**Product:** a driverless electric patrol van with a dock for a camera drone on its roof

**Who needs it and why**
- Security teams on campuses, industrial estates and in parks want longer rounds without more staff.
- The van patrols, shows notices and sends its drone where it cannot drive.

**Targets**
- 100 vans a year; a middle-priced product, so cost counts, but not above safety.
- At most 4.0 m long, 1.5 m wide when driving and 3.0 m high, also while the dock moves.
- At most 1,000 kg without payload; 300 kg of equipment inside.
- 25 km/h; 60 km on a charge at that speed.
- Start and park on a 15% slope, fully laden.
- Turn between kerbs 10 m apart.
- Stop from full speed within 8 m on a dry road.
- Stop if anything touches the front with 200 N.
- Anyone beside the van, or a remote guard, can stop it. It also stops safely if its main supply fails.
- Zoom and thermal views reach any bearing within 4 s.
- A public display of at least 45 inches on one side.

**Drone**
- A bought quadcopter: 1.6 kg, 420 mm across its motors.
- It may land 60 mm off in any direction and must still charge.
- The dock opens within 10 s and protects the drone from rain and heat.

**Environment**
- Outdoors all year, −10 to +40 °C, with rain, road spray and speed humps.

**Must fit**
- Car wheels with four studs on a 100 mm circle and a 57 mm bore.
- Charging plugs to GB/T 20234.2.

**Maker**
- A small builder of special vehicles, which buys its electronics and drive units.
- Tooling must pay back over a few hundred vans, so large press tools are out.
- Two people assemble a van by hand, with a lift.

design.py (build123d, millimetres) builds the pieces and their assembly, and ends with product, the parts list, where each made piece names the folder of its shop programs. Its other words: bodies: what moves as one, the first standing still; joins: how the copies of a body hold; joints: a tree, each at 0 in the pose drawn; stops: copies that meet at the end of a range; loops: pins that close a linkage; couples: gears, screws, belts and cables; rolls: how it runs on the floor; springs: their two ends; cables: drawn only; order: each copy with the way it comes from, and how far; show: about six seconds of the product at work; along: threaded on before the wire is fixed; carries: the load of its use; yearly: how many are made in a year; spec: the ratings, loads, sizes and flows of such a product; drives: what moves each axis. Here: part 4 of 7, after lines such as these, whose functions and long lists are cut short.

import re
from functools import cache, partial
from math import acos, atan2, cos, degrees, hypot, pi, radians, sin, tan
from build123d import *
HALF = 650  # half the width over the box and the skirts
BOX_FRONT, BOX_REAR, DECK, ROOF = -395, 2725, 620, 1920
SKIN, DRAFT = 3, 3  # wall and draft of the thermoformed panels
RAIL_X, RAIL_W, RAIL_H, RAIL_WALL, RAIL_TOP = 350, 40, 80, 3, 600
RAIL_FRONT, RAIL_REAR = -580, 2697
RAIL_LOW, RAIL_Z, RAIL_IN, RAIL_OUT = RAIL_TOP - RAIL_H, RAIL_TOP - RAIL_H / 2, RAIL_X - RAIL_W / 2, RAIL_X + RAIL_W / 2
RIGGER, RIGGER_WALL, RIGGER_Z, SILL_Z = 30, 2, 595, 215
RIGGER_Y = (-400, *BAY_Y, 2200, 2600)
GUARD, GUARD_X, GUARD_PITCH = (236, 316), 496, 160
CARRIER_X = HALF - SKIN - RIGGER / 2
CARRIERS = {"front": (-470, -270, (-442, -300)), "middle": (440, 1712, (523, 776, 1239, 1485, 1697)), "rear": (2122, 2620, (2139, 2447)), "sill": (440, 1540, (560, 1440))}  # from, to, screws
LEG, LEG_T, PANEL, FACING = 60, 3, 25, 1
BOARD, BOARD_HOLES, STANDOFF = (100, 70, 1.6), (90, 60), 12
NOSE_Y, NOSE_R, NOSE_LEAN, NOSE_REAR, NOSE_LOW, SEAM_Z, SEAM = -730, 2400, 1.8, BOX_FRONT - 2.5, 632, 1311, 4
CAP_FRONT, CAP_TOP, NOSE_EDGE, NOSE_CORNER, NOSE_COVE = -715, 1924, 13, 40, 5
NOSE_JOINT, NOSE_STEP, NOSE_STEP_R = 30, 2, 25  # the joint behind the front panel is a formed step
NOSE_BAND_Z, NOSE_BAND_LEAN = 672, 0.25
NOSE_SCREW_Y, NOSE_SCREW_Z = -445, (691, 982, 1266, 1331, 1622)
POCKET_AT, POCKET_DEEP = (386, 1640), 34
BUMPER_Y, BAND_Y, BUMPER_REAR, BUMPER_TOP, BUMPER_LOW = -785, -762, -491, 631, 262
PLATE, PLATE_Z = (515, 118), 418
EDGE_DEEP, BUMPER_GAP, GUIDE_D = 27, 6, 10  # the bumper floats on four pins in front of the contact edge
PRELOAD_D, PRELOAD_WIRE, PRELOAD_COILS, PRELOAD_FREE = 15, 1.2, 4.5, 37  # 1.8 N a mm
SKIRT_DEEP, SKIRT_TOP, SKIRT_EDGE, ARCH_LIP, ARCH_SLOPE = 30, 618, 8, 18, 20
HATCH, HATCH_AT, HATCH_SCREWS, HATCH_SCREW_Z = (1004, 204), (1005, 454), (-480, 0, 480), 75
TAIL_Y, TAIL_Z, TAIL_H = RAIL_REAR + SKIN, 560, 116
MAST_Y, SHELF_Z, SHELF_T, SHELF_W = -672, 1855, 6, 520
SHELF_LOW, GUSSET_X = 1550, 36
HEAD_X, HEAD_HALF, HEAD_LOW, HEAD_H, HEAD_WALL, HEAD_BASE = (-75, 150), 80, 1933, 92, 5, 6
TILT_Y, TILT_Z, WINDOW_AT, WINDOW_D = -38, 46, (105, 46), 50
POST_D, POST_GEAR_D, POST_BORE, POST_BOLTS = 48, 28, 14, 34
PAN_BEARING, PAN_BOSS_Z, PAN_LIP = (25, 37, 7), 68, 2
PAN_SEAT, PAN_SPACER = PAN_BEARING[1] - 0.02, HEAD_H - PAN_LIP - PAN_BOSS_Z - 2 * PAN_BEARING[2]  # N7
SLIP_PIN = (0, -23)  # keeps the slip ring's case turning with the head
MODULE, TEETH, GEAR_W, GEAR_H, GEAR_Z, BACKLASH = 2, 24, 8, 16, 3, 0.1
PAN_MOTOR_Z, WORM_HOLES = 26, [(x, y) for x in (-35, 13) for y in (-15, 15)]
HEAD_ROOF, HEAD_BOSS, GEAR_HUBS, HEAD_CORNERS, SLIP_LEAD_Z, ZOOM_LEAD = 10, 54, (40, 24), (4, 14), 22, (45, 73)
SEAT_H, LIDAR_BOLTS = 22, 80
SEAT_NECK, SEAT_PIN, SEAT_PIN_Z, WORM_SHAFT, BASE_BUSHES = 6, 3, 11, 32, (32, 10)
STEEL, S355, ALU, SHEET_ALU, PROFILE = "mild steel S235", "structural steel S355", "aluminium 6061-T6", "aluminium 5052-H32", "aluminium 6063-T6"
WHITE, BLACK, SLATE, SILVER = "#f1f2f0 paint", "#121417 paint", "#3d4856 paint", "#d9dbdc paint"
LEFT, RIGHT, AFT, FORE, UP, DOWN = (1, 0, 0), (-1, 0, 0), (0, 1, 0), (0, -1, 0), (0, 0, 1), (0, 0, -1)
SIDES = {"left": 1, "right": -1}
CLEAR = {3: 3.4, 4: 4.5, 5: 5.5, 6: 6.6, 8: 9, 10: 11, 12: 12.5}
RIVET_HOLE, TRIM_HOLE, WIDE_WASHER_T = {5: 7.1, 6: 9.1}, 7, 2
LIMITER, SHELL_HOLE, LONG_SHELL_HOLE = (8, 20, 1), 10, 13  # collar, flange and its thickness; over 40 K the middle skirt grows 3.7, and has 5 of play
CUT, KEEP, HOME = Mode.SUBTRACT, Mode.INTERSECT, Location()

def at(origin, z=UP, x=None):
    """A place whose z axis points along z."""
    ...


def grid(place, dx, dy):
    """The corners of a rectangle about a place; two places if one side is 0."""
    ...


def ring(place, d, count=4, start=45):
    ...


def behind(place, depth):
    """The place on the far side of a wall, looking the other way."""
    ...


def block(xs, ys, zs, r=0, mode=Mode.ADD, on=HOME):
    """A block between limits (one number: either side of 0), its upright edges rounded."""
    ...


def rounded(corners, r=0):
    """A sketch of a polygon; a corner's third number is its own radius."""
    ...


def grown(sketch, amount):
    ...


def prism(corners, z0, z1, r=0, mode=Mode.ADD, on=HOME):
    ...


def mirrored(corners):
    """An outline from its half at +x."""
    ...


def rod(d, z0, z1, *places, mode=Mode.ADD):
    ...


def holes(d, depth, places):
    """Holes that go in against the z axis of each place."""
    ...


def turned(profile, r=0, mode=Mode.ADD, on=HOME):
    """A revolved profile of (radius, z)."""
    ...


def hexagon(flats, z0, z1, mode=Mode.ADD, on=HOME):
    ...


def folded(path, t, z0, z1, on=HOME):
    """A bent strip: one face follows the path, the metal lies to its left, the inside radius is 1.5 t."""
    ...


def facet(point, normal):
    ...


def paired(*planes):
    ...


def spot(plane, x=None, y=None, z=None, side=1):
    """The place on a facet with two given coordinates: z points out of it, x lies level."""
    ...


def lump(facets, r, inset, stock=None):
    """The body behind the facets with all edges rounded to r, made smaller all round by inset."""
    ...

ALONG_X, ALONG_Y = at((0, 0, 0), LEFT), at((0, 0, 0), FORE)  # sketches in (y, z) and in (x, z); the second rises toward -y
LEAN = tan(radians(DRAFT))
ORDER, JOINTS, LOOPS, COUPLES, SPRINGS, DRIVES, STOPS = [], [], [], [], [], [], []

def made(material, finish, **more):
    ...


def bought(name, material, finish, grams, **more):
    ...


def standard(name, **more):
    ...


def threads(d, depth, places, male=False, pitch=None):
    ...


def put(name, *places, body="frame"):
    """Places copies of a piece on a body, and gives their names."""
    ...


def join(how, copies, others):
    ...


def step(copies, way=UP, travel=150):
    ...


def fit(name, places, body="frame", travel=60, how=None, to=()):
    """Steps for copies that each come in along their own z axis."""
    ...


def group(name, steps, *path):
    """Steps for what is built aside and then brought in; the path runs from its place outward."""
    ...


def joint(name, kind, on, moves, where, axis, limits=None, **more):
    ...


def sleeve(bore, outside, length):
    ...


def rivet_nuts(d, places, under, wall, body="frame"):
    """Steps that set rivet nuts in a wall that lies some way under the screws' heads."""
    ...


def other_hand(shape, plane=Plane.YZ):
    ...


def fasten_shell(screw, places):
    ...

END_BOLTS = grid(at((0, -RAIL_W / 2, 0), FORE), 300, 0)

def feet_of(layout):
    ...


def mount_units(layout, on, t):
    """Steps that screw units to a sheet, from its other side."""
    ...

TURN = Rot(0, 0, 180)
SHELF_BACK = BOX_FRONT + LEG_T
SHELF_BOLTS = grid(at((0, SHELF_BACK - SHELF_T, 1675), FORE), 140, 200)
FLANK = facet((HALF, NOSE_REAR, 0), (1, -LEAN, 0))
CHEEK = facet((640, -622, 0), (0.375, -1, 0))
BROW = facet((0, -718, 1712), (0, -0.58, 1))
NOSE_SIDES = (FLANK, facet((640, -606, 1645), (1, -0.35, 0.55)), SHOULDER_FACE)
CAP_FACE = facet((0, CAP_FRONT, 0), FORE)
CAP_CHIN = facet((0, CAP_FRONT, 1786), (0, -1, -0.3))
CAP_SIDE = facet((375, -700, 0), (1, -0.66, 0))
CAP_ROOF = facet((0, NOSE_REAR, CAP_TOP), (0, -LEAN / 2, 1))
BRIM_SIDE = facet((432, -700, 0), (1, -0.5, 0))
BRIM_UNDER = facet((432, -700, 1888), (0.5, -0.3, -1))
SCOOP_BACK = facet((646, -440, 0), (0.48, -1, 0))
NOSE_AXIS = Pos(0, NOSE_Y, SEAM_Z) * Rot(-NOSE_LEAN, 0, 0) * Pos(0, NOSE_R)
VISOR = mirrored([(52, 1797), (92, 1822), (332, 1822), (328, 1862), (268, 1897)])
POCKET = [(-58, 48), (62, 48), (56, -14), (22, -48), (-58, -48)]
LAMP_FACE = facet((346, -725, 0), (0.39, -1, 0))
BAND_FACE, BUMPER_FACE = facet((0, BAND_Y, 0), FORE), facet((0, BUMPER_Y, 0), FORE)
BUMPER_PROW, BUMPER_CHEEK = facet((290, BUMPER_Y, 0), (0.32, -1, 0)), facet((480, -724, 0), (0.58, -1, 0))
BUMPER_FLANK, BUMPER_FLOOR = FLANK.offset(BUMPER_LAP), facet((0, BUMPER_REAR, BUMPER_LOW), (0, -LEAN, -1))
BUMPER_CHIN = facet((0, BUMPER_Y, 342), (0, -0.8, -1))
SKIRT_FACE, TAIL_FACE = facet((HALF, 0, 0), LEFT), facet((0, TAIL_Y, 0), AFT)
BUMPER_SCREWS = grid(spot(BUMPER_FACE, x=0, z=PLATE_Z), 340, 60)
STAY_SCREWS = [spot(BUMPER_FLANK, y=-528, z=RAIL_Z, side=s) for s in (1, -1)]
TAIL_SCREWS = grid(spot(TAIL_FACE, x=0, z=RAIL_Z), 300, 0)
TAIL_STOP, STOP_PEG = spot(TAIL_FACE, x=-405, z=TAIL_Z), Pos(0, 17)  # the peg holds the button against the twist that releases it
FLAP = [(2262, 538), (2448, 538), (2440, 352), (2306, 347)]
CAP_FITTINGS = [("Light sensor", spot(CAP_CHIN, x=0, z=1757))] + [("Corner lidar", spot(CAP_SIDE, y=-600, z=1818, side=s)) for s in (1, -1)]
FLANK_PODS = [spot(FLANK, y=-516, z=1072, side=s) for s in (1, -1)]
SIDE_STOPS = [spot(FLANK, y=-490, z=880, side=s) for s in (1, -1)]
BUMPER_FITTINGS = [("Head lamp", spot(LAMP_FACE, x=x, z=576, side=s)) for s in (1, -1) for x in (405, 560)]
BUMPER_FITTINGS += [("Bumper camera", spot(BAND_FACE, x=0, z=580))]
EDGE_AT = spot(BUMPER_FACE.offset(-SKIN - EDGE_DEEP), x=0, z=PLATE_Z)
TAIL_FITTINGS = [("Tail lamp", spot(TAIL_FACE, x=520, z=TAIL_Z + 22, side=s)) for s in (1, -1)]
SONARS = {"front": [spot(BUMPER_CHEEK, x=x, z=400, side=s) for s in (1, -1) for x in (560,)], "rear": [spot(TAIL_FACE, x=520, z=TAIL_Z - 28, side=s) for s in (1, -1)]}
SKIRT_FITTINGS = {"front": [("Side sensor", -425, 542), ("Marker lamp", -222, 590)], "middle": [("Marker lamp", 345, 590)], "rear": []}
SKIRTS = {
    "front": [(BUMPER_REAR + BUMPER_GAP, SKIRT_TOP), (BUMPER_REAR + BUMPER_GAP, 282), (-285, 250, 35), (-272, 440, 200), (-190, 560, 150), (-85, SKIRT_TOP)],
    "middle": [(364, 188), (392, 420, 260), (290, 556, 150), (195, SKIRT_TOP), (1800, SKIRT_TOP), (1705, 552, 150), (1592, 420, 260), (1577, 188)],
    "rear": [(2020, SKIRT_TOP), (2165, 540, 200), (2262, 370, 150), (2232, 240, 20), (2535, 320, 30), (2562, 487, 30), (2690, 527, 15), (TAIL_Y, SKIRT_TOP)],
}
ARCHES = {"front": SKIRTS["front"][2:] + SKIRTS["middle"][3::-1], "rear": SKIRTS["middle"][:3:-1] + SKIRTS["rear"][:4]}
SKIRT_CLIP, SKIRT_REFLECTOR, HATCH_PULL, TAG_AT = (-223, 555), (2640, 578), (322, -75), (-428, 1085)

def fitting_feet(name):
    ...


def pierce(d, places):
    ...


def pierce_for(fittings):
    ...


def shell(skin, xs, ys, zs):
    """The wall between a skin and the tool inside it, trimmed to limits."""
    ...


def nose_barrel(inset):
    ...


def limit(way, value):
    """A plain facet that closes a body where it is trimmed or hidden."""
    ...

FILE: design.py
def creases(body, angle=2):
    """The edges at which two faces meet at more than an angle, each with its mean normal."""
    sides = {}
    for face in body.faces():
        for line in face.edges().filter_by(lambda e: e.length > 1):
            sides.setdefault(line, []).append(face.normal_at(line @ 0.5))
    return {line: (a + b[0]).normalized() for line, (a, *b) in sides.items() if b and a.get_angle(b[0]) > angle}


def cove(line, normal, inset):
    """Fills a straight crease, and fades out toward both of its ends."""
    middle, along = line @ 0.5, line % 0.5
    across = normal.cross(along)
    facets = [facet(middle + normal * NOSE_COVE, normal), facet(middle - normal * 20, -normal)]
    facets += [facet(line @ end, normal + along * 0.3 * s) for end, s in ((0, -1), (1, 1))] + [facet(middle + across * 24 * s, across * s) for s in (1, -1)]
    return lump(facets, 2 * NOSE_COVE, inset)


def nose_surround(inset, *limits):
    """What lies behind the front panel's joint."""
    return lump(paired(*NOSE_SIDES, CHEEK.offset(-NOSE_JOINT), *limits), NOSE_STEP_R, inset, nose_barrel(NOSE_JOINT + NOSE_STEP_R))


@cache
def lower_nose_skin(inset):
    limits, r, band = (limit(AFT, -300), limit(UP, SEAM_Z + NOSE_CORNER), limit(DOWN, NOSE_LOW - NOSE_CORNER)), NOSE_R - NOSE_CORNER, NOSE_BAND_Z - SEAM_Z
    with BuildPart() as barrel:
        turned([(0, 100), (r, 100), (r, band), (r - 200 * NOSE_BAND_LEAN, band - 200), (0, band - 200)], on=NOSE_AXIS)
    undercut = facet(CHEEK.origin + (0, 0, NOSE_BAND_Z), CHEEK.z_dir + (0, 0, -NOSE_BAND_LEAN))
    with BuildPart() as part:
        add(lump(paired(FLANK.offset(-NOSE_STEP), CHEEK, undercut, *limits), NOSE_CORNER, inset, barrel.part))
        add(nose_surround(inset, *[plane.offset(5) for plane in limits]))
    return part.part


@cache
def upper_nose_blocks(inset):
    back = limit(AFT, -300)
    with BuildPart() as part:
        face = paired(*[side.offset(-NOSE_STEP) for side in NOSE_SIDES], CHEEK, BROW, back, limit(UP, 1850), limit(DOWN, SEAM_Z - NOSE_CORNER))
        add(lump(face, NOSE_CORNER, inset, nose_barrel(NOSE_CORNER)))
        add(lump(paired(CAP_FACE, CAP_CHIN, CAP_SIDE, CAP_ROOF, limit(AFT, -380), limit(DOWN, 1660)), NOSE_EDGE, inset))
        add(lump(paired(CAP_FACE, BRIM_SIDE, BRIM_UNDER, CAP_ROOF, limit(AFT, -370), limit(DOWN, 1820)), NOSE_EDGE, inset))
        add(lump(paired(SCOOP_BACK, FLANK, CAP_ROOF, back, limit(FORE, -560), limit(DOWN, 1600)), NOSE_EDGE, inset))
        fillet([e for e in creases(part.part) if (e @ 0.5).Z < 1730 and abs((e @ 0.5).X) < 372], NOSE_EDGE + inset)  # blends the brow into the cap
        add(nose_surround(inset, BROW.offset(NOSE_STEP), limit(AFT, -290), limit(UP, 1860), limit(DOWN, SEAM_Z - NOSE_CORNER - 5)))
    return part.part


@cache
def upper_nose_skin(inset):
    coves = [cove(line, normal, inset) for line, normal in creases(upper_nose_blocks(0), 55).items() if line.length > 100 and (line @ 0.5).Y < NOSE_REAR and (line @ 0.5).Z > SEAM_Z]
    with BuildPart() as part:
        add(upper_nose_blocks(inset))
        add(coves)
    return part.part


def nose_screws(upper):
    return [spot(FLANK, y=NOSE_SCREW_Y, z=z, side=s) for s in (1, -1) for z in NOSE_SCREW_Z if (z > SEAM_Z) == upper]


def pocket_sketch(grow, y, side=1):
    corners = [(side * (POCKET_AT[0] + u), POCKET_AT[1] + v) for u, v in POCKET]
    return Pos(0, y) * ALONG_Y * grown(rounded(corners, 24), grow)


NOSE_EYE = NOSE_AXIS * at((0, -NOSE_R, -29), FORE)


@made("ABS", WHITE)
def make_lower_nose():
    with BuildPart() as part:
        shell(lower_nose_skin, 700, (-900, NOSE_REAR), (NOSE_LOW, SEAM_Z - SEAM / 2))
        pierce(SHELL_HOLE, nose_screws(False))
        pierce_for([("Flank pod", p) for p in FLANK_PODS])
        pierce(18, [NOSE_EYE])
        pierce(22.5, SIDE_STOPS)
        pierce(3.2, [p * STOP_PEG for p in SIDE_STOPS])
    return part.part


@made("ABS", WHITE)
def make_upper_nose():
    with BuildPart() as part:
        shell(upper_nose_skin, 700, (-900, NOSE_REAR), (SEAM_Z + SEAM / 2, 2000))
        prism(VISOR, -CAP_FRONT - 10, -CAP_FRONT + 10, 8, CUT, ALONG_Y)
        for s in (1, -1):
            extrude(pocket_sketch(-4, -640, s), 100, dir=FORE, mode=CUT)
        pierce(SHELL_HOLE, nose_screws(True))
        pierce_for(CAP_FITTINGS)
        holes(POST_D + 2, 20, [Pos(0, MAST_Y, CAP_TOP)])
    return part.part


@made("acrylic", "#07080a plastic")
def make_visor():
    with BuildPart() as part:
        extrude(grown(rounded([(x, z - VISOR[0][1]) for x, z in VISOR], 8), 6), SKIN, dir=UP)
    return part.part


POCKET_FLOOR = -690 + POCKET_DEEP
POCKET_EYE = at((POCKET_AT[0] - 25, POCKET_FLOOR, POCKET_AT[1] - 8), FORE)

@made("PA12", WHITE)
def make_left_pocket():
    with BuildPart() as part:
        extrude(pocket_sketch(3, -640), 100, dir=FORE)
        add(nose_barrel(-0.1), mode=CUT)
        extrude(pocket_sketch(-4.5, POCKET_FLOOR + SKIN), 100, dir=FORE)
        add(nose_barrel(-2), mode=KEEP)
        loft([pocket_sketch(-20, POCKET_FLOOR), pocket_sketch(-6.5, -705)], mode=CUT)
        pierce(18, [POCKET_EYE])
    return part.part


@made("PA12", WHITE)
def make_right_pocket():
    return other_hand(make_left_pocket())


@made("PA12", "#d5d6d4 paint")
def make_left_flank_pod():
    """Its camera looks aft."""
    with BuildPart() as part:
        loft([rounded([(-48, 36), (-46, -40), (-20, -86), (48, -32), (48, 36)], 8), Pos(0, 0, 36) * rounded([(8, 30), (8, -20), (20, -30), (44, -22), (44, 30)], 6)])
        block((-10, 14), (-14, 14), (0, 8), 3, CUT)
        holes(18, 40, [POD_EYE])
        rod(24, 0, 6, POD_EYE, mode=CUT)
        holes(12, 20, [at((7, 3, 0), DOWN)])
        holes(5, 9, fitting_feet("Flank pod"))
    return part.part


POD_EYE = at((43, 4, 21), LEFT)


@made("PA12", "#d5d6d4 paint")
def make_right_flank_pod():
    return other_hand(make_left_flank_pod())


def button_sensor(length):
    with BuildPart() as part:
        turned([(0, -length), (8.85, -length), (8.85, 0), (11, 0), (10.5, 2), (6, 2), (5, 3), (0, 3.5)])
    return part.part


@bought("wide-angle bullet camera 18 mm, GMSL, 12 V 2 W", "aluminium", "black plastic", 25)
def make_bullet_camera():
    return button_sensor(24)


@bought("intercom microphone 18 mm, balanced, 12 V phantom power", "ABS", "#d8d9d6 plastic", 12)
def make_microphone():
    return button_sensor(18)


@bought("ultrasonic sensor 18 mm, 12 V", "ABS", "black plastic", 15)
def make_ultrasonic_sensor():
    return button_sensor(18)


def fitting(name, rating, finish, grams, material="ABS"):
    return bought(rating, material, finish, grams, threads=threads(4, 6, fitting_feet(name)))


def pad_fitting(name, width, height, deep, r, window=None):
    """A flat lamp or sensor with an eased rim; window: the half sizes and depth of its recess."""
    with BuildPart() as part:
        block(width / 2, height / 2, (0, deep), r)
        fillet(part.edges().group_by(Axis.Z)[-1], min(r, deep) / 2.5)
        if window:
            block(window[0], window[1], (deep - window[2], deep), 3, CUT)
        holes(4, 6, fitting_feet(name))
    return part.part


def pane(x, y, z0, z1, eyes=0):
    with BuildPart() as part:
        block(x, y, (z0, z1), 3)
        if eyes:
            rod(1.5 * y, z1, z1 + 1, *[Pos((k - (eyes - 1) / 2) * 2 * x / eyes, 0) for k in range(eyes)])
    return part.part


LAMP, CORNER_LIDAR = "LED front lamp 12 V 18 W with running-light ring, and indicator or handed dipped-beam insert with aiming screws", "solid-state blind-spot lidar, Ethernet with PoE, 8 W"


LAMP_WINDOW, BEAM_TOE, BEAM_DIP, BEAM_PITCH = (56, 19), LAMP_FACE.z_dir.get_angle(Vector(FORE)), 1, 32  # the beams run straight ahead and meet the road 33 m away


@fitting("Head lamp", LAMP, "#f4f4f4 plastic", 210)
def make_head_lamp():
    return pad_fitting("Head lamp", 140, 64, 12, 6, (*LAMP_WINDOW, 10))


def beam_insert(side):
    """Three projectors, turned in by the slant of the bumper and dipped; two screws aim them by 3 deg either way."""
    with BuildPart() as part:
        for k in (-1, 0, 1):
            turned([(0, -12), (12, -12), (12, 0), (7, 1.2, 20), (0, 1.6)], on=Pos(k * BEAM_PITCH, 0, 8) * Rot(0, -side * BEAM_TOE, 0) * Rot(BEAM_DIP, 0, 0))
        block(*LAMP_WINDOW, (2, 20), mode=KEEP)
        block(*LAMP_WINDOW, (2, 3), 3)
        for screw in (Pos(side * 50, 13), Pos(-side * 50, -13)):
            rod(7, 3, 6, screw)
            hexagon(3, 4, 6, CUT, screw)
    return part.part


@bought(LAMP, "PC", "chrome", 30)
def make_beam_lens():
    return beam_insert(SIDES["left"])


@bought(LAMP, "PC", "chrome", 30)
def make_mirrored_beam_lens():
    return beam_insert(SIDES["right"])


@bought(LAMP, "PC", "#101114 plastic", 30)
def make_indicator_lens():
    return pane(*LAMP_WINDOW, 2, 6, 2)


@fitting("Corner lidar", CORNER_LIDAR, "#e4e5e3 plastic", 320)
def make_corner_lidar():
    return pad_fitting("Corner lidar", 164, 62, 10, 8, (76, 25, 3))


@bought(CORNER_LIDAR, "PC", "#07080c plastic", 30)
def make_corner_lidar_window():
    return pane(76, 25, 7, 9.5)


@fitting("Bumper camera", "front camera pod, GMSL, 12 V 3 W", "black plastic", 140)
def make_bumper_camera():
    with BuildPart() as part:
        add(pad_fitting("Bumper camera", 68, 64, 40, 12))
        holes(26, 4, [Pos(0, 0, 40)])
    return part.part


@fitting("Contact edge", "safety contact edge 520 mm in a carrier rail, two NC channels, trips at 2 mm and 50 N, 15 mm overtravel", "black rubber", 480, "aluminium")
def make_contact_edge():
    """The whole bumper is its paddle: a push anywhere on the shell slides or tips it back on its pins against this edge"""
    return pad_fitting("Contact edge", 520, 30, EDGE_DEEP, 12)


GUIDE_ENDS = [HOME, behind(HOME, EDGE_DEEP + 3)]


@bought("round stainless spacer 10 x 30, M5 at both ends", "stainless steel", "stainless steel", 15, threads=threads(5, 10, GUIDE_ENDS))
def make_guide_pin():
    with BuildPart() as part:
        rod(GUIDE_D, -EDGE_DEEP - 3, 0)
        holes(5, 10, GUIDE_ENDS)
    return part.part


@bought("large washer M5, ISO 7093", "steel", "zinc steel", 1.5)
def make_guide_washer():
    return sleeve(5.3, 15, 1.2)


@made("spring steel", "zinc steel")
def make_bumper_spring():
    """One on each pin. They hold the shell forward with 72 N, so that it trips at 150 N, which air gives only at 26 m/s"""
    return sleeve(PRELOAD_D - 2 * PRELOAD_WIRE, PRELOAD_D, EDGE_DEEP)


@fitting("Light sensor", "rain and light sensor 12 V", "#1a1024 plastic", 35)
def make_light_sensor():
    return pad_fitting("Light sensor", 68, 32, 8, 5, (12, 8, 1))


@fitting("Side sensor", "side radar sensor 12 V 4 W", "#15191b plastic", 190)
def make_side_sensor():
    return pad_fitting("Side sensor", 92, 62, 24, 14, (26, 14, 2))


@fitting("Marker lamp", "LED side marker lamp 12 V 1 W", "#dfe8ee plastic", 25)
def make_marker_lamp():
    return pad_fitting("Marker lamp", 56, 32, 9, 8)


@fitting("Tail lamp", "LED tail, stop and turn lamp with reversing camera, 12 V 6 W", "#a01018 plastic", 180)
def make_tail_lamp():
    return pad_fitting("Tail lamp", 160, 44, 20, 8)


@bought("self-adhesive passive RFID tag 16 x 30", "ABS", "dark grey plastic", 2)
def make_identity_tag():
    return pane(8, 15, 0, 3)


@bought("self-adhesive red side reflector 60 x 16", "acrylic", "#8c1420 plastic", 4)
def make_side_reflector():
    return pane(30, 8, 0, 3)


@bought("self-adhesive screw cover cap 32 mm", "ABS", "#f1f2f0 plastic", 1)
def make_screw_cap():
    with BuildPart() as part:
        turned([(0, 4.2), (6, 4.2), (6, 1.5), (11.5, 1.5), (11.5, 0), (16, 0), (15, 3, 2), (8, 5.5), (0, 5.5)])
    return part.part


def mount_fittings(fittings):
    steps = []
    for name, place in fittings:
        beam = "Beam lens" if place.position.X > 0 else "Mirrored beam lens"
        lens = {"Corner lidar": "Corner lidar window", "Head lamp": beam if abs(place.position.X) > 500 else "Indicator lens"}.get(name)
        steps += step(put(name, place) + (put(lens, place) if lens else []), Plane(place).z_dir, 60)
    return steps + fit("Screw M4x8", [place * p * Pos(0, 0, SKIN) for name, place in fittings for p in fitting_feet(name)], travel=15)


def inside_flank(y, flank=FLANK):
    return spot(flank.offset(-SKIN), y=y, z=0).position.X, y


NOSE_MID = (NOSE_SCREW_Z[0] + NOSE_SCREW_Z[-1]) / 2


@made(SHEET_ALU, "aluminium")
def make_nose_bracket():
    """Drilled alike from both ends, so that it serves on either side"""
    half = NOSE_MID - NOSE_SCREW_Z[0] + 20
    with BuildPart() as part:
        folded([inside_flank(NOSE_SCREW_Y - 14), inside_flank(BOX_FRONT), (HALF - LEG + 2, BOX_FRONT)], 3, -half, half)
        holes(RIVET_HOLE[5], SKIN + 3, [spot(FLANK, y=NOSE_SCREW_Y, z=z) for z in {s * (z - NOSE_MID) for z in NOSE_SCREW_Z for s in (1, -1)}])
    return part.part


@cache
def front_bumper_skin(inset):
    back, corner = limit(AFT, -400), facet((638, -618, 0), (1, -0.6, 0))
    ledges = [facet((290, BUMPER_Y, 513), (lean, -1, rise)) for lean, rise in ((0, 1.3), (0.43, 1.3))] + [facet((290, BUMPER_Y, 519), (0.43, -1, 0.5))]
    with BuildPart() as part:
        add(lump(paired(BAND_FACE, LAMP_FACE, BUMPER_FLANK, back, facet((0, BUMPER_REAR, BUMPER_TOP), (0, -LEAN / 2, 1)), limit(DOWN, 450)), 14, inset))
        add(lump(paired(BUMPER_FACE, BUMPER_PROW, BUMPER_CHEEK, corner, BUMPER_FLANK, *ledges, BUMPER_CHIN, facet((290, BUMPER_Y, 335), (0.43, -1, -1)), back, limit(UP, 570),
                        BUMPER_FLOOR), 14, inset))
    return part.part


SPEAKER_AT, SOUND_HOLE, SOUND_PITCH = (80, -658), 12, 16
SOUND_HOLES = [spot(BUMPER_FLOOR, SPEAKER_AT[0] + i * SOUND_PITCH, SPEAKER_AT[1] + (j + 0.5) * SOUND_PITCH) for i in range(-3, 4) for j in range(-2, 4)]


@made("ABS", "#0d1016 paint")
def make_front_bumper():
    with BuildPart() as part:
        shell(front_bumper_skin, 700, (-900, BUMPER_REAR), (0, 700))
        pierce_for(BUMPER_FITTINGS)
        pierce(CLEAR[5], BUMPER_SCREWS + STAY_SCREWS)
        pierce(18, SONARS["front"])
        pierce(SOUND_HOLE, SOUND_HOLES)
    return part.part


BRACKET_Z = 490
BUMPER_UNITS = {"Radar": Pos(130, -725, BRACKET_Z + 3), "Loudspeaker": Pos(*SPEAKER_AT, BRACKET_Z) * Rot(0, 180, 0), "Junction box": Pos(-110, -615, BRACKET_Z + 3) * TURN}
BRACKET_BOLTS = [Pos(0, RAIL_FRONT + RAIL_W / 2, RAIL_Z) * p * Pos(0, 0, 3) for p in END_BOLTS]


@made(STEEL, BLACK)
def make_bumper_bracket():
    face = EDGE_AT.position.Y
    with BuildPart() as part:
        folded([(RAIL_FRONT - 3, RAIL_TOP - 10), (RAIL_FRONT - 3, BRACKET_Z + 3), (face, BRACKET_Z + 3), (face, PLATE_Z - 48)], 3, -265, 265, ALONG_X)
        holes(CLEAR[6], 3, BRACKET_BOLTS)
        holes(GUIDE_D + 0.5, SKIN + EDGE_DEEP + 3, BUMPER_SCREWS)
        pierce_for([("Contact edge", EDGE_AT)])
        holes(CLEAR[5], 3, [p * Pos(0, 0, 3) for p in feet_of(BUMPER_UNITS)])
    return part.part


@made(S355, BLACK)
def make_bumper_stay():
    """Holds the bumper's end up and in, and gives fore and aft at 4 N a mm: 210 MPa at the full stroke."""
    with BuildPart() as part:
        folded([(RAIL_OUT, -555), inside_flank(-555, BUMPER_FLANK), inside_flank(-510, BUMPER_FLANK)], 3, -25, 25)
        holes(RIVET_HOLE[5], SKIN + 3, [Pos(0, 0, -RAIL_Z) * STAY_SCREWS[0]])
    return part.part


@made("ABS", "black plastic")
def make_plate_holder():
    with BuildPart() as part:
        block(PLATE[0] / 2 + 4, PLATE[1] / 2 + 4, (0, 4), 12)
        block(PLATE[0] / 2 - 18, PLATE[1] / 2 - 16, (0, 4), 6, CUT)
    return part.part


@made(SHEET_ALU, "#a9dcc3 paint")
def make_number_plate():
    with BuildPart() as part:
        block(PLATE[0] / 2, PLATE[1] / 2, (0, 1), 10)
    return part.part


def tray(corners, place, inset, lips=()):
    """The skin of a shallow panel whose rim lies on the place's plane: a sharp core, grown round."""
    with BuildPart() as part:
        loft([Pos(0, 0, z) * grown(rounded(corners, 12), -SKIRT_EDGE - z * LEAN) for z in (-10, SKIRT_DEEP - SKIRT_EDGE)], ruled=True)
        for lip in lips:
            add(lip, mode=CUT)
        offset(amount=SKIRT_EDGE - inset, kind=Kind.ARC)
    return place * part.part


SKIRT_RIM = at((HALF - SKIRT_DEEP, 0, 0), LEFT)


def arch_lip(corners):
    """What is taken off a skirt's core to leave the bevelled lip round a wheel arch."""
    ends = [(2 * end[0] - inner[0], 2 * end[1] - inner[1]) for end, inner in (corners[:2], corners[:-3:-1])]
    arch, slope = rounded([ends[0], *corners[1:-1], ends[1]], 60), tan(radians(ARCH_SLOPE))
    with BuildPart() as part:
        loft([Pos(0, 0, SKIRT_DEEP + (out - ARCH_LIP) * slope - SKIRT_EDGE * hypot(1, slope)) * grown(arch, out) for out in (-ARCH_LIP, 2 * ARCH_LIP)], ruled=True)
    return part.part


@cache
def skirt_skin(which, inset):
    with BuildPart() as part:
        add(tray(SKIRTS[which], SKIRT_RIM, inset, [arch_lip(corners) for name, corners in ARCHES.items() if which in (name, "middle")]))
        if which == "middle":  # the scallop above the sill
            slopes = [facet((HALF, 0, 238), (-1, 0, -0.9)), facet((HALF, 0, 284), (-1, 0, 0.3)), facet((HALF, 405, 0), (-1, -0.6, 0)), facet((HALF, 1550, 0), (-1, 0.6, 0))]
            add(lump([*slopes, limit(LEFT, HALF + 20)], 4, -inset), mode=CUT)
    return part.part


def skirt_screws(which, side=1):
    rows = [(which, RIGGER_Z)] + [("sill", SILL_Z)] * (which == "middle")
    return [spot(SKIRT_FACE, y=y, z=z, side=side) for carrier, z in rows for y in CARRIERS[carrier][2]]


def skirt_fittings(which, side=1):
    return [(name, spot(SKIRT_FACE, y=y, z=z, side=side)) for name, y, z in SKIRT_FITTINGS[which]]


def hatch_opening():
    x, y = HATCH[0] / 2, HATCH[1] / 2
    return Pos(HATCH_AT) * rounded(mirrored([(x, -y), (x, y)]), 18)


@cache
def skirt(which):
    with BuildPart() as part:
        shell(partial(skirt_skin, which), (HALF - SKIRT_DEEP, 700), 3000, (0, 700))
        pierce(LONG_SHELL_HOLE if which == "middle" else SHELL_HOLE, skirt_screws(which))
        if SKIRT_FITTINGS[which]:
            pierce_for(skirt_fittings(which))
        if which == "front":
            pierce(TRIM_HOLE, [spot(SKIRT_FACE, None, *SKIRT_CLIP)])
        if which == "middle":
            extrude(at((HALF, 0, 0), LEFT) * hatch_opening(), 10, both=True, mode=CUT)
    return part.part


GLOSS = "#17191c paint"


@made("ABS", GLOSS)
def make_left_front_skirt():
    return skirt("front")


@made("ABS", GLOSS)
def make_right_front_skirt():
    return other_hand(skirt("front"))


@made("ABS", GLOSS)
def make_left_middle_skirt():
    return skirt("middle")


@made("ABS", GLOSS)
def make_right_middle_skirt():
    return other_hand(skirt("middle"))


@made("ABS", GLOSS)
def make_left_rear_skirt():
    with BuildPart() as part:
        add(skirt("rear"))
        prism(FLAP, HALF - 10, HALF + 10, 16, CUT, ALONG_X)
    return part.part


@made("ABS", GLOSS)
def make_right_rear_skirt():
    return other_hand(skirt("rear"))


@made("ABS", "black plastic")
def make_splash_guard():
    """Closes a wheel arch behind the tyre."""
    with BuildPart() as part:
        block(GUARD[0] / 2, (RIGGER / 2 - GUARD[1], RIGGER / 2), (-SKIN, 0), 10)
        pierce(CLEAR[5], grid(HOME, GUARD_PITCH, 0))
    return part.part


@bought("push-in trim rivet for a 7 mm hole in a 3 mm panel", "PA6", "dark grey plastic", 1)
def make_trim_rivet():
    r = TRIM_HOLE / 2 - 0.1
    with BuildPart() as part:
        turned([(0, 2.5), (5, 2), (8, 0.5), (8, 0), (r, 0), (r, -SKIN), (r + 0.6, -SKIN), (r - 1, -SKIN - 6), (0, -SKIN - 6)])
        block(1.2, 5, (-SKIN - 6, 0), mode=CUT)
    return part.part


@made("ABS", GLOSS)
def make_hatch():
    with BuildPart() as part:
        block(HATCH[0] / 2 - 4, HATCH[1] / 2 - 4, (-SKIN, 0), 14)
        pierce(LONG_SHELL_HOLE, [Pos(u, HATCH_SCREW_Z) for u in HATCH_SCREWS if u])
        pierce(SHELL_HOLE, [Pos(0, HATCH_SCREW_Z)])
        pierce(TRIM_HOLE, [Pos(HATCH_PULL)])
    return part.part


@made(SHEET_ALU, BLACK)
def make_hatch_frame():
    x, y = HATCH[0] / 2, HATCH[1] / 2
    with BuildPart() as part:
        block(x + 16, y + 16, (-SKIN - 3, -SKIN), 20)
        block(x - 16, (7 - y, HATCH_SCREW_Z - 14), 10, 4, CUT)
        holes(RIVET_HOLE[5], SKIN + 3, [Pos(u, HATCH_SCREW_Z) for u in HATCH_SCREWS])
    return part.part


PORT = "charge inlet 32 A, GB/T 20234.2, with pilot and proximity contacts and a push-latch flap with switch"
PORT_MID, PORT_PIN, FLAP_SWING = (2360, 440), at((HALF - 3, 2420, 445), UP), 132
PORT_BACK, PORT_T = at((HALF - 50, *PORT_MID), RIGHT), 4
PORT_SCREWS = grid(PORT_BACK, 80, 80)


def flap_prism(grow, x0, x1, mode=Mode.ADD):
    extrude(at((HALF + x0, 0, 0), LEFT) * grown(rounded(FLAP, 16), grow), x1 - x0, dir=LEFT, mode=mode)


@bought(PORT, "PA6", "#4b4f50 plastic", 520, threads=threads(5, 13, PORT_SCREWS))
def make_charge_inlet():
    with BuildPart() as part:
        flap_prism(10, 0, 2)
        flap_prism(-0.5, -50, 0)
        flap_prism(-3, -46, 2, CUT)
        rod(62, -64, -16, at((HALF, *PORT_MID), LEFT))
        holes(52, 24, [at((HALF - 16, *PORT_MID), LEFT)])
        rod(4, -92.5, 91.5, PORT_PIN)
        rod(14, -16, 0, *PORT_SCREWS)
        holes(5, 13, PORT_SCREWS)
    return part.part


@bought(PORT, "PA6", "#0c0e10 plastic", 90)
def make_charge_flap():
    with BuildPart() as part:
        flap_prism(-5, -1, 2)
        rod(9, -86, 86, PORT_PIN)
        rod(4.1, -100, 100, PORT_PIN, mode=CUT)
    return part.part


@made(STEEL, BLACK)
def make_inlet_bracket():
    """Welded under the rear carrier, it takes the force of the charging plug"""
    x, y, z = PORT_BACK.position
    top = RIGGER_Z - RIGGER / 2 - PORT_T
    with BuildPart() as part:
        folded([(x, z - 55), (x, top), (CARRIER_X + 8, top)], PORT_T, -y - 65, 65 - y, ALONG_Y)
        rod(66, -1, PORT_T + 1, PORT_BACK, mode=CUT)
        rod(CLEAR[5], -1, PORT_T + 1, *PORT_SCREWS, mode=CUT)
    return part.part


@cache
def rear_bumper_skin(inset):
    x, z = HALF - SKIRT_DEEP - 2, TAIL_H / 2
    return tray([(-x, -z), (x, -z), (x, z), (-x, z)], at((0, TAIL_Y - SKIRT_DEEP, TAIL_Z), AFT), inset)


@made("ABS", GLOSS)
def make_rear_bumper():
    with BuildPart() as part:
        shell(rear_bumper_skin, 700, (TAIL_Y - SKIRT_DEEP, 3000), (0, 700))
        pierce_for(TAIL_FITTINGS)
        pierce(CLEAR[6], TAIL_SCREWS)
        pierce(18, SONARS["rear"])
        pierce(22.5, [TAIL_STOP])
        pierce(3.2, [TAIL_STOP * STOP_PEG])
    return part.part


def stop_button(head):
    with BuildPart() as part:
        turned([(0, -40), (9, -40), (9, -14), (11, -14), (11, 0), (15, 0), (15, head / 3), (20, head / 3), (20, head, 4), (0, head)])
    return part.part


STOP_THREAD = threads(22, 14, [HOME], male=True)


@bought("emergency stop button 22 mm, 40 mm head, 2 NC", "PA6", "red plastic", 60, threads=STOP_THREAD)
def make_stop_button():
    with BuildPart() as part:
        add(stop_button(24))
        rod(40, 0, 2)
        rod(3, -SKIN + 0.5, 0, STOP_PEG)
    return part.part


def lay_skirts():
    plate_at = spot(BUMPER_FACE, x=0, z=PLATE_Z)
    steps = rivet_nuts(6, BRACKET_BOLTS, 3, ["End member-1"]) + rivet_nuts(6, TAIL_SCREWS, SKIN, ["End member-2"])
    for k, s in enumerate(SIDES.values()):
        guards = [at((s * GUARD_X, y + way * (RIGGER / 2 + SKIN), RIGGER_Z - RIGGER), (0, way, 0), (-way, 0, 0)) for y, way in ((RIGGER_Y[1], -1), (RIGGER_Y[3], 1))]
        steps += fit("Splash guard", guards, travel=30) + fit("Panel screw", [p for guard in guards for p in grid(guard, GUARD_PITCH, 0)])
        steps += rivet_nuts(5, [STAY_SCREWS[k]], SKIN, [f"Bumper stay-{k + 1}"])
    bracket = put("Bumper bracket")
    aside = step(bracket) + mount_fittings([("Contact edge", EDGE_AT)]) + mount_units(BUMPER_UNITS, HOME, 3)
    tails = [behind(p, SKIN + EDGE_DEEP + 3) for p in BUMPER_SCREWS]
    aside += fit("Guide pin", [p * Pos(0, 0, -SKIN) for p in BUMPER_SCREWS]) + fit("Guide washer", tails) + fit("Screw M5x10", [p * Pos(0, 0, 1.2) for p in tails])
    aside += fit("Bumper spring", [p * Pos(0, 0, -SKIN - EDGE_DEEP) for p in BUMPER_SCREWS])
    steps += group("bumper bracket", aside, (0, -250, 0)) + fit("Bolt M6x20", BRACKET_BOLTS, travel=25)
    bumper = put("Front bumper")
    front = step(bumper) + mount_fittings(BUMPER_FITTINGS) + fit("Ultrasonic sensor", SONARS["front"], how="glue", to=bumper)
    steps += group("front bumper", front, (0, -350, 0)) + fit("Screw M5x10", BUMPER_SCREWS) + fit("Screw M5x16", STAY_SCREWS)
    steps += fit("Plate holder", [plate_at], how="glue", to=bumper) + fit("Number plate", [plate_at * Pos(0, 0, 4)], how="glue", to=["Plate holder-1"])  # foam tape
    bumper = put("Rear bumper")
    rear = step(bumper) + mount_fittings(TAIL_FITTINGS) + fit("Ultrasonic sensor", SONARS["rear"], how="glue", to=bumper) + fit("Stop button", [TAIL_STOP]) + fit("Panel nut", [behind(TAIL_STOP, SKIN)])
    steps += group("rear bumper", rear, (0, 200, 0)) + fit("Screw M6x20", TAIL_SCREWS)
    for side, s in SIDES.items():
        hatch_at = spot(SKIRT_FACE, y=HATCH_AT[0], z=HATCH_AT[1], side=s)
        hatch_screws = [hatch_at * Pos(u, HATCH_SCREW_Z) for u in HATCH_SCREWS]
        for which in SKIRTS:
            panel = put(f"{side.capitalize()} {which} skirt")
            aside = step(panel) + mount_fittings(skirt_fittings(which, s)) if SKIRT_FITTINGS[which] else step(panel)
            if which == "front":
                aside += fit("Trim rivet", [spot(SKIRT_FACE, None, *SKIRT_CLIP, s)], how="snap", to=panel)
            if which == "middle":
                frame = join("glue", put("Hatch frame", hatch_at), panel)
                aside += step(frame, (-s, 0, 0)) + rivet_nuts(5, hatch_screws, SKIN, frame)
            if which == "rear":
                aside += fit("Side reflector", [spot(SKIRT_FACE, None, *SKIRT_REFLECTOR, s)], how="glue", to=panel)
            if which == "rear" and s > 0:
                aside += step(join("glue", put("Charge inlet"), panel) + put("Charge flap", body="charge flap"), LEFT)
                joint("charge flap", "hinge", "frame", "charge flap", PORT_PIN.position, UP, [0, FLAP_SWING], holds_by=["Charge inlet-1", "Charge flap-1"])
                STOPS.append({"joint": "charge flap", "at": FLAP_SWING, "between": ["Charge flap-1", "Charge inlet-1"]})
            steps += group(f"{side} {which} skirt", aside, (200 * s, 0, 0)) + fasten_shell("Panel screw", skirt_screws(which, s))
        steps += fit("Hatch", [hatch_at]) + fasten_shell("Screw M5x16", hatch_screws)
    return steps + fit("Screw M5x16", [p * Pos(0, 0, PORT_T) for p in PORT_SCREWS])


# ======== Mast: the lidar stands on a fixed post, the camera head pans round it ========
HEAD_AT = Pos(0, MAST_Y, HEAD_LOW)
POST_LOW = SHELF_Z - HEAD_LOW
GEAR_SPAN = MODULE * TEETH
PAN_MOTOR = at((0, GEAR_SPAN, PAN_MOTOR_Z), DOWN, RIGHT)
TILT_MOTOR = at((HEAD_X[0] + HEAD_WALL, TILT_Y, TILT_Z), RIGHT, FORE)
HEAD_SCREWS = grid(at((sum(HEAD_X) / 2, 0, 0), DOWN), HEAD_X[1] - HEAD_X[0] - 11, 2 * HEAD_HALF - 11)
COVER_AT = at((HEAD_X[1], 0, HEAD_H / 2), LEFT)
WINDOW_FACE, BEZEL, BEZEL_SCREWS = at((WINDOW_AT[0], -HEAD_HALF, WINDOW_AT[1]), FORE), (76, 82, 2), grid(HOME, 48, 60)
COVER_SCREWS = grid(Pos(0, 0, 2), 120, 0)
THERMAL_AT, THERMAL_FEET = Pos(WINDOW_AT[0], -36), grid(at((0, 0, 0), DOWN), 36, 0)
NET_AT, NET_FEET = Pos(104, 50), grid(at((0, 0, 0), DOWN), 44, 0)  # the head's Ethernet switch
NET_PORTS = {name: at((x, -22, 9), FORE) for name, x in (("ring", -16), ("zoom", 0), ("thermal", 16))}
POST_SCREWS, LIDAR_SCREWS = ring(at((0, 0, POST_LOW), DOWN), POST_BOLTS), ring(at((0, 0, 0), DOWN), LIDAR_BOLTS)
SHELF_BOARD = at((-165, SHELF_BACK, 1700), FORE)
ROAD_CAMERAS = [Pos(x, -682, SHELF_Z - SHELF_T) * Rot(0, 180, 0) for x in (-225, -75, 75, 225)]
SHELF_UNITS = {"Junction box": Pos(150, -470, SHELF_Z - SHELF_T) * Rot(180, 0, 0)}
CAMERA_FEET = grid(at((0, 0, 0), DOWN), 26, 0)
WORM_PLUG = at((-100, 0, -16.5), RIGHT)
WORM_MOTOR, SLIP_RING = "worm gear motor 24 V 10 rpm, 3.5 N m, 58 x 40, shaft 8 x 32, with absolute 14-bit PWM encoder on the output shaft", "through-bore slip ring 28 x 54, 12 ways of 2 A and Ethernet with PoE"


@made(SHEET_ALU, "aluminium")
def make_mast_shelf():
    with BuildPart() as part:
        folded([(SHELF_BACK, SHELF_LOW), (SHELF_BACK, SHELF_Z), (MAST_Y - 30, SHELF_Z)], SHELF_T, -SHELF_W / 2, SHELF_W / 2, ALONG_X)
        holes(CLEAR[8], SHELF_T, SHELF_BOLTS)
        holes(CLEAR[5], SHELF_T, [HEAD_AT * p * Pos(0, 0, SHELF_T) for p in POST_SCREWS])
        holes(CLEAR[5], SHELF_T, [p * Pos(0, 0, SHELF_T) for p in feet_of(SHELF_UNITS)])
        holes(POST_BORE + 4, SHELF_T, [Pos(0, MAST_Y, SHELF_Z)])
        holes(CLEAR[4], SHELF_T, [c * p * Pos(0, 0, SHELF_T) for c in ROAD_CAMERAS for p in CAMERA_FEET])
        holes(4.2, SHELF_T, grid(SHELF_BOARD * Pos(0, 0, SHELF_T), *BOARD_HOLES))
    return part.part


@made(SHEET_ALU, "aluminium")
def make_mast_gusset():
    """One is welded in on either side of the post"""
    back, top, tip, low = SHELF_BACK - SHELF_T, SHELF_Z - SHELF_T, MAST_Y - 24, SHELF_LOW + 6
    with BuildPart() as part:
        prism([(back, low), (back, top - 14), (back - 14, top), (tip, top), (tip, top - 16, 6), (back - 16, low, 6)], -SHELF_T / 2, SHELF_T / 2)
    return part.part


@bought("automotive camera 8 MP, GMSL, 12 V 3 W", "aluminium", "black plastic", 90, threads=threads(4, 8, CAMERA_FEET))
def make_road_camera():
    with BuildPart() as part:
        block(19, 12, (0, 26), 2)
        rod(18, 12, 25, at((0, 0, 13), FORE))
        rod(9, 12, 24, at((0, 0, 13), AFT))
        holes(4, 8, CAMERA_FEET)
    return part.part


@made(ALU, BLACK)
def make_mast_post():
    r, seat, top = POST_GEAR_D / 2 - 0.02, PAN_BEARING[0] / 2 - 0.005, HEAD_H + SEAT_H - 1  # g6: the head slides on and off by hand
    with BuildPart() as part:
        turned([(POST_BORE / 2, POST_LOW), (POST_D / 2, POST_LOW), (POST_D / 2, -HEAD_BASE - 2), (r, -HEAD_BASE - 2), (r, PAN_BOSS_Z - 0.3), (r - 0.3, PAN_BOSS_Z), (seat, PAN_BOSS_Z), (seat, top - 0.7), (seat - 0.7, top), (POST_BORE / 2, top)])
        holes(5, 14, POST_SCREWS)
        rod(10, 0, POST_D, at((0, 0, SLIP_LEAD_Z), LEFT), mode=CUT)  # between gear and slip ring, for the ring's leads
        rod(SEAT_PIN, 0, POST_D, at((0, 0, HEAD_H + SEAT_PIN_Z), RIGHT), mode=CUT)
    return part.part

@made(ALU, BLACK)
def make_mast_block():
    with BuildPart() as part:
        block(HEAD_X, HEAD_HALF, (0, HEAD_H), HEAD_CORNERS[0])
        block((HEAD_X[0] + HEAD_WALL, HEAD_X[1] - HEAD_WALL), HEAD_HALF - HEAD_WALL, (0, HEAD_H - HEAD_ROOF), HEAD_CORNERS[1], CUT)
        rod(HEAD_BOSS, PAN_BOSS_Z, HEAD_H)
        rod(PAN_BEARING[1] - 4, PAN_BOSS_Z, HEAD_H, mode=CUT)
        rod(PAN_SEAT, PAN_BOSS_Z, HEAD_H - PAN_LIP, mode=CUT)
        holes(WINDOW_D, HEAD_WALL, [WINDOW_FACE])
        holes(4, HEAD_WALL + 1, [WINDOW_FACE * p for p in BEZEL_SCREWS])
        holes(14, HEAD_WALL, [TILT_MOTOR * Pos(0, 0, HEAD_WALL)])
        holes(CLEAR[4], HEAD_WALL, [TILT_MOTOR * Pos(x, y, HEAD_WALL) for x, y in WORM_HOLES])
        holes(4, HEAD_WALL + 2, [COVER_AT * p for p in COVER_SCREWS])
        holes(4, 10, HEAD_SCREWS)
        holes(3.2, 8, [at((*SLIP_PIN, PAN_BOSS_Z), DOWN)])
        holes(6, HEAD_WALL, [at((HEAD_X[0], *ZOOM_LEAD), RIGHT)])
    return part.part


@made(SHEET_ALU, BLACK)
def make_head_base():
    with BuildPart() as part:
        block(HEAD_X, HEAD_HALF, (-HEAD_BASE, 0), HEAD_CORNERS[0])
        for d, y in zip(BASE_BUSHES, (0, GEAR_SPAN)):  # bored in one set-up: they fix the gears' distance
            holes(d, HEAD_BASE, [Pos(0, y)])
        places = HEAD_SCREWS + [THERMAL_AT * p for p in THERMAL_FEET] + [NET_AT * p for p in NET_FEET] + [PAN_MOTOR * Pos(h) for h in WORM_HOLES[:2]]
        holes(CLEAR[4], HEAD_BASE, [Pos(p.position.X, p.position.Y) for p in places])
    return part.part


@bought("polymer plain bush 28 x 32 x 6", "acetal (POM)", "beige plastic", 2)
def make_post_bush():
    return sleeve(POST_GEAR_D + 0.06, BASE_BUSHES[0] + 0.04, HEAD_BASE)


@bought("polymer plain bush 8 x 10 x 6", "acetal (POM)", "beige plastic", 1)
def make_pinion_bush():
    return sleeve(8.05, BASE_BUSHES[1] + 0.04, HEAD_BASE)


@made(SHEET_ALU, "#d6d5d0 paint")
def make_head_cover():
    with BuildPart() as part:
        block(HEAD_HALF - 2, HEAD_H / 2 - 1, (0, 2), 3)
        block(36, (-6, 4), (0, 2), 2, CUT)
        holes(CLEAR[4], 2, COVER_SCREWS)
    return part.part


@made(SHEET_ALU, BLACK)
def make_window_bezel():
    with BuildPart() as part:
        block(BEZEL[0] / 2, BEZEL[1] / 2, (0, BEZEL[2]), 4)
        rod(WINDOW_D - 2, 0, BEZEL[2], mode=CUT)
        rod(CLEAR[4], 0, BEZEL[2], *BEZEL_SCREWS, mode=CUT)
    return part.part


@made(ALU, "aluminium")
def make_motor_stand():
    with BuildPart() as part:
        block(6, 20, (0, PAN_MOTOR_Z))
        holes(CLEAR[4], PAN_MOTOR_Z, [Pos(0, y, PAN_MOTOR_Z) for _, y in WORM_HOLES[:2]])
    return part.part


GEAR_SCREW_Z = (GEAR_W + GEAR_H) / 2


def gear_blank(bore, hub):
    return [(bore / 2 + 0.5, 0), (GEAR_SPAN / 2 + MODULE, 0), (GEAR_SPAN / 2 + MODULE, GEAR_W), (hub / 2, GEAR_W), (hub / 2, GEAR_H), (bore / 2 + 0.5, GEAR_H), (bore / 2, GEAR_H - 0.5), (bore / 2, 0.5)]


def spur_gear(bore, hub):
    """Involute teeth of 20 degrees, one of them on +x."""
    pitch = GEAR_SPAN / 2
    base, root, tip = pitch * cos(radians(20)), pitch - 1.25 * MODULE, pitch + MODULE + 0.2

    def flank(r, side):
        roll = acos(min(base / r, 1))
        angle = pi / TEETH + side * (pi / TEETH / 2 + BACKLASH / GEAR_SPAN + tan(roll) - roll - tan(radians(20)) + radians(20))
        return r * cos(angle), r * sin(angle)

    with BuildPart() as part:
        turned(gear_blank(bore, hub))
        with BuildSketch(mode=Mode.PRIVATE) as gap:
            with BuildLine():
                for s in (1, -1):
                    Spline(*[flank(base + (tip - base) * k / 4, s) for k in range(5)])
                Polyline(flank(base, 1), flank(root, 1), flank(root, -1), flank(base, -1))
                Line(flank(tip, 1), flank(tip, -1))
            make_face()
        with BuildSketch(), PolarLocations(0, TEETH):
            add(gap.sketch)
        extrude(amount=GEAR_W, mode=CUT)
        rod(4, 0, hub, at((0, 0, GEAR_SCREW_Z), LEFT), mode=CUT)
    return part.part


@made("brass C360", "brass")
def make_pan_gear():
    return spur_gear(POST_GEAR_D, GEAR_HUBS[0])


@made("steel C45", "blackened steel")
def make_pan_pinion():
    return spur_gear(8, GEAR_HUBS[1])


@bought(WORM_MOTOR, "zinc", "zinc alloy", 390, threads=threads(4, 10, [Pos(h) for h in WORM_HOLES]))
def make_worm_motor():
    with BuildPart() as part:
        block((-40, 18), 20, (-33, 0), 3)
        rod(31.5, 40, 92, at((0, 0, -16.5), RIGHT))
        block(8, 5.5, (-8, 0), on=WORM_PLUG)
        rod(24, -39, -33)  # encoder
        rod(8.1, -33, 0, mode=CUT)
        holes(4, 10, [Pos(h) for h in WORM_HOLES])
    return part.part


@bought(WORM_MOTOR, "steel", "steel", 22)
def make_worm_motor_shaft():
    with BuildPart() as part:
        rod(7.98, -32.9, WORM_SHAFT)
        chamfer(part.edges().filter_by(GeomType.CIRCLE), 0.4)
        block((3, 5), 4, (7, 22), mode=CUT)
    return part.part


@standard("BEARING 6805")
def make_pan_bearing_inner():
    return sleeve(PAN_BEARING[0], 28.8, PAN_BEARING[2])


@standard("BEARING 6805")
def make_pan_bearing_outer():
    return sleeve(29.2, *PAN_BEARING[1:])


@made(ALU, "aluminium")
def make_pan_spacer():
    return sleeve(PAN_BEARING[1] - 4, PAN_BEARING[1] - 0.2, PAN_SPACER)


@made(ALU, "aluminium")
def make_inner_spacer():
    return sleeve(PAN_BEARING[0] + 0.2, 28.4, PAN_SPACER)


@bought("V-ring seal VA-28, NBR", "rubber", "black rubber", 2)
def make_pan_seal():
    """Stretched on the lidar seat's neck, under its shoulder; the lip runs on the head's roof"""
    with BuildPart() as part:
        turned([(13.9, 2), (16, 2), (18.5, -0.3), (19.5, -0.3), (16.5, 2.8), (18, 2.8), (18, SEAT_NECK), (13.9, SEAT_NECK)])
    return part.part


@bought("radial shaft seal 8 x 14 x 4, NBR", "rubber", "black rubber", 1)
def make_tilt_seal():
    with BuildPart() as part:
        turned([(7.1, 0), (7.1, 4), (4.6, 4), (3.8, 1.5), (4.6, 0.5), (5.2, 3), (6, 3), (6, 0)])
    return part.part


@bought("stainless spring pin 3 x 14, ISO 8752", "stainless steel", "stainless steel", 0.5)
def make_seat_pin():
    """Clocks the lidar on its post and keeps the head on"""
    return sleeve(1.8, SEAT_PIN + 0.04, 14)


@bought(SLIP_RING, "aluminium", "aluminium", 90)
def make_slip_ring_case():
    with BuildPart() as part:
        add(sleeve(36.2, 54, 28))
        rod(3, 28, 33, Pos(SLIP_PIN))
    return part.part


SLIP_SCREW = at((0, -POST_GEAR_D / 2 - 7.98, -4.5), FORE)


@bought(SLIP_RING, "aluminium", "black plastic", 45, threads=threads(4, 8, [SLIP_SCREW]))
def make_slip_ring_core():
    with BuildPart() as part:
        rod(36, -0.1, 27)
        rod(44, -9, -0.1)
        rod(POST_GEAR_D + 0.1, -9, 27, mode=CUT)
        rod(4, -9, 1, SLIP_SCREW, mode=CUT)
    return part.part


@bought("rubber grommet for a 6 mm hole in a 5 mm wall, for a 3 mm cable", "rubber", "black rubber", 1)
def make_head_grommet():
    with BuildPart() as part:
        turned([(1.45, 1.5), (5, 1.5), (5, 0), (3, 0), (3, -HEAD_WALL), (3.7, -HEAD_WALL), (3, -HEAD_WALL - 1.5), (1.45, -HEAD_WALL - 1.5)])
    return part.part


@bought("EPDM sealing washer 46 x 62 x 4", "rubber", "black rubber", 7)
def make_post_seal():
    """Stretched over the post and pressed on the cap, it keeps rain out of the nose."""
    return sleeve(46, 62, 4)


ZOOM_SCREW = at((11, 0, 17), LEFT)


@bought("sealed camera 4K, 20x zoom, 12 V 8 W, hub for an 8 mm D shaft", "aluminium", "#101113 paint", 520, threads=threads(4, 8, [ZOOM_SCREW]))
def make_zoom_camera():
    """In the tilt motor's coordinates: it looks along +x."""
    with BuildPart() as part:
        block(42, 40, (HEAD_WALL + 4, 82), 16)
        chamfer(part.edges().group_by(Axis.Z)[-1], 3)
        turned([(0, -3), (10, -4), (15, -7), (18, -7), (22, 0), (0, 0)], mode=CUT, on=at((42, 0, 50), LEFT))
        rod(8, 0, WORM_SHAFT + 2, mode=CUT)
        rod(4, -9, 0, ZOOM_SCREW, mode=CUT)
        rod(5, 0, 40, ZOOM_SCREW, mode=CUT)
    return part.part


@bought("thermal camera 640 x 480, 12 V 3 W", "aluminium", "dark grey paint", 260, threads=threads(4, 8, THERMAL_FEET))
def make_thermal_camera():
    with BuildPart() as part:
        block(26, (-20, 30), (0, 68), 4)
        rod(42, 20, 37, at((0, 0, WINDOW_AT[1]), FORE))
        holes(4, 8, THERMAL_FEET)
    return part.part


@bought("miniature Ethernet switch, 3 ports, fed by PoE, with 12 V 15 W on its two camera ports", "aluminium", "dark grey paint", 55, threads=threads(4, 8, NET_FEET))
def make_head_switch():
    """Joins the zoom and the thermal camera to the slip ring's one Ethernet channel"""
    with BuildPart() as part:
        block(28, 19, (0, 18), 3)
        for port in NET_PORTS.values():
            block(5, 3, (-4, 0), on=port)
        holes(4, 8, NET_FEET)
    return part.part


@bought("germanium window 49.8 x 3", "glass", "#23272e plastic", 30)
def make_thermal_window():
    with BuildPart() as part:
        rod(WINDOW_D - 0.2, -4.5, -1.5)
    return part.part


SEAT_SCREW = at((PAN_BEARING[0] / 2 + 8, 0, SEAT_PIN_Z), LEFT)


@made(ALU, BLACK)
def make_lidar_seat():
    r = PAN_BEARING[0] / 2 + 0.03
    with BuildPart() as part:
        turned([(r + 0.4, -PAN_LIP), (14.2, -PAN_LIP), (14.2, SEAT_NECK), (22, SEAT_NECK), (22, SEAT_H - 6), (49, SEAT_H - 6), (49, SEAT_H), (r, SEAT_H), (r, 0.4 - PAN_LIP)])
        holes(CLEAR[5], 6, ring(Pos(0, 0, SEAT_H), LIDAR_BOLTS))
        rod(4, -10, 2, SEAT_SCREW, mode=CUT)
        rod(SEAT_PIN, 0, POST_D, at((0, 0, SEAT_PIN_Z), RIGHT), mode=CUT)
    return part.part


@bought("spinning lidar, 32 lines, 200 m, Ethernet with PoE, 12 W", "aluminium", "#17191c paint", 1100, threads=threads(5, 8, LIDAR_SCREWS))
def make_lidar():
    with BuildPart() as part:
        turned([(0, 0), (68, 0), (68, 22), (76, 24), (76, 29), (71, 30), (73, 84), (80, 86), (80, 94, 3), (60, 102, 40), (0, 104)])
        for rib in ring(HOME, 0, 6, 0):
            prism([(60, 2), (71, 2), (75, 26), (78, 88), (60, 88)], -3, 3, on=rib * ALONG_Y)
        holes(5, 8, LIDAR_SCREWS)
    return part.part
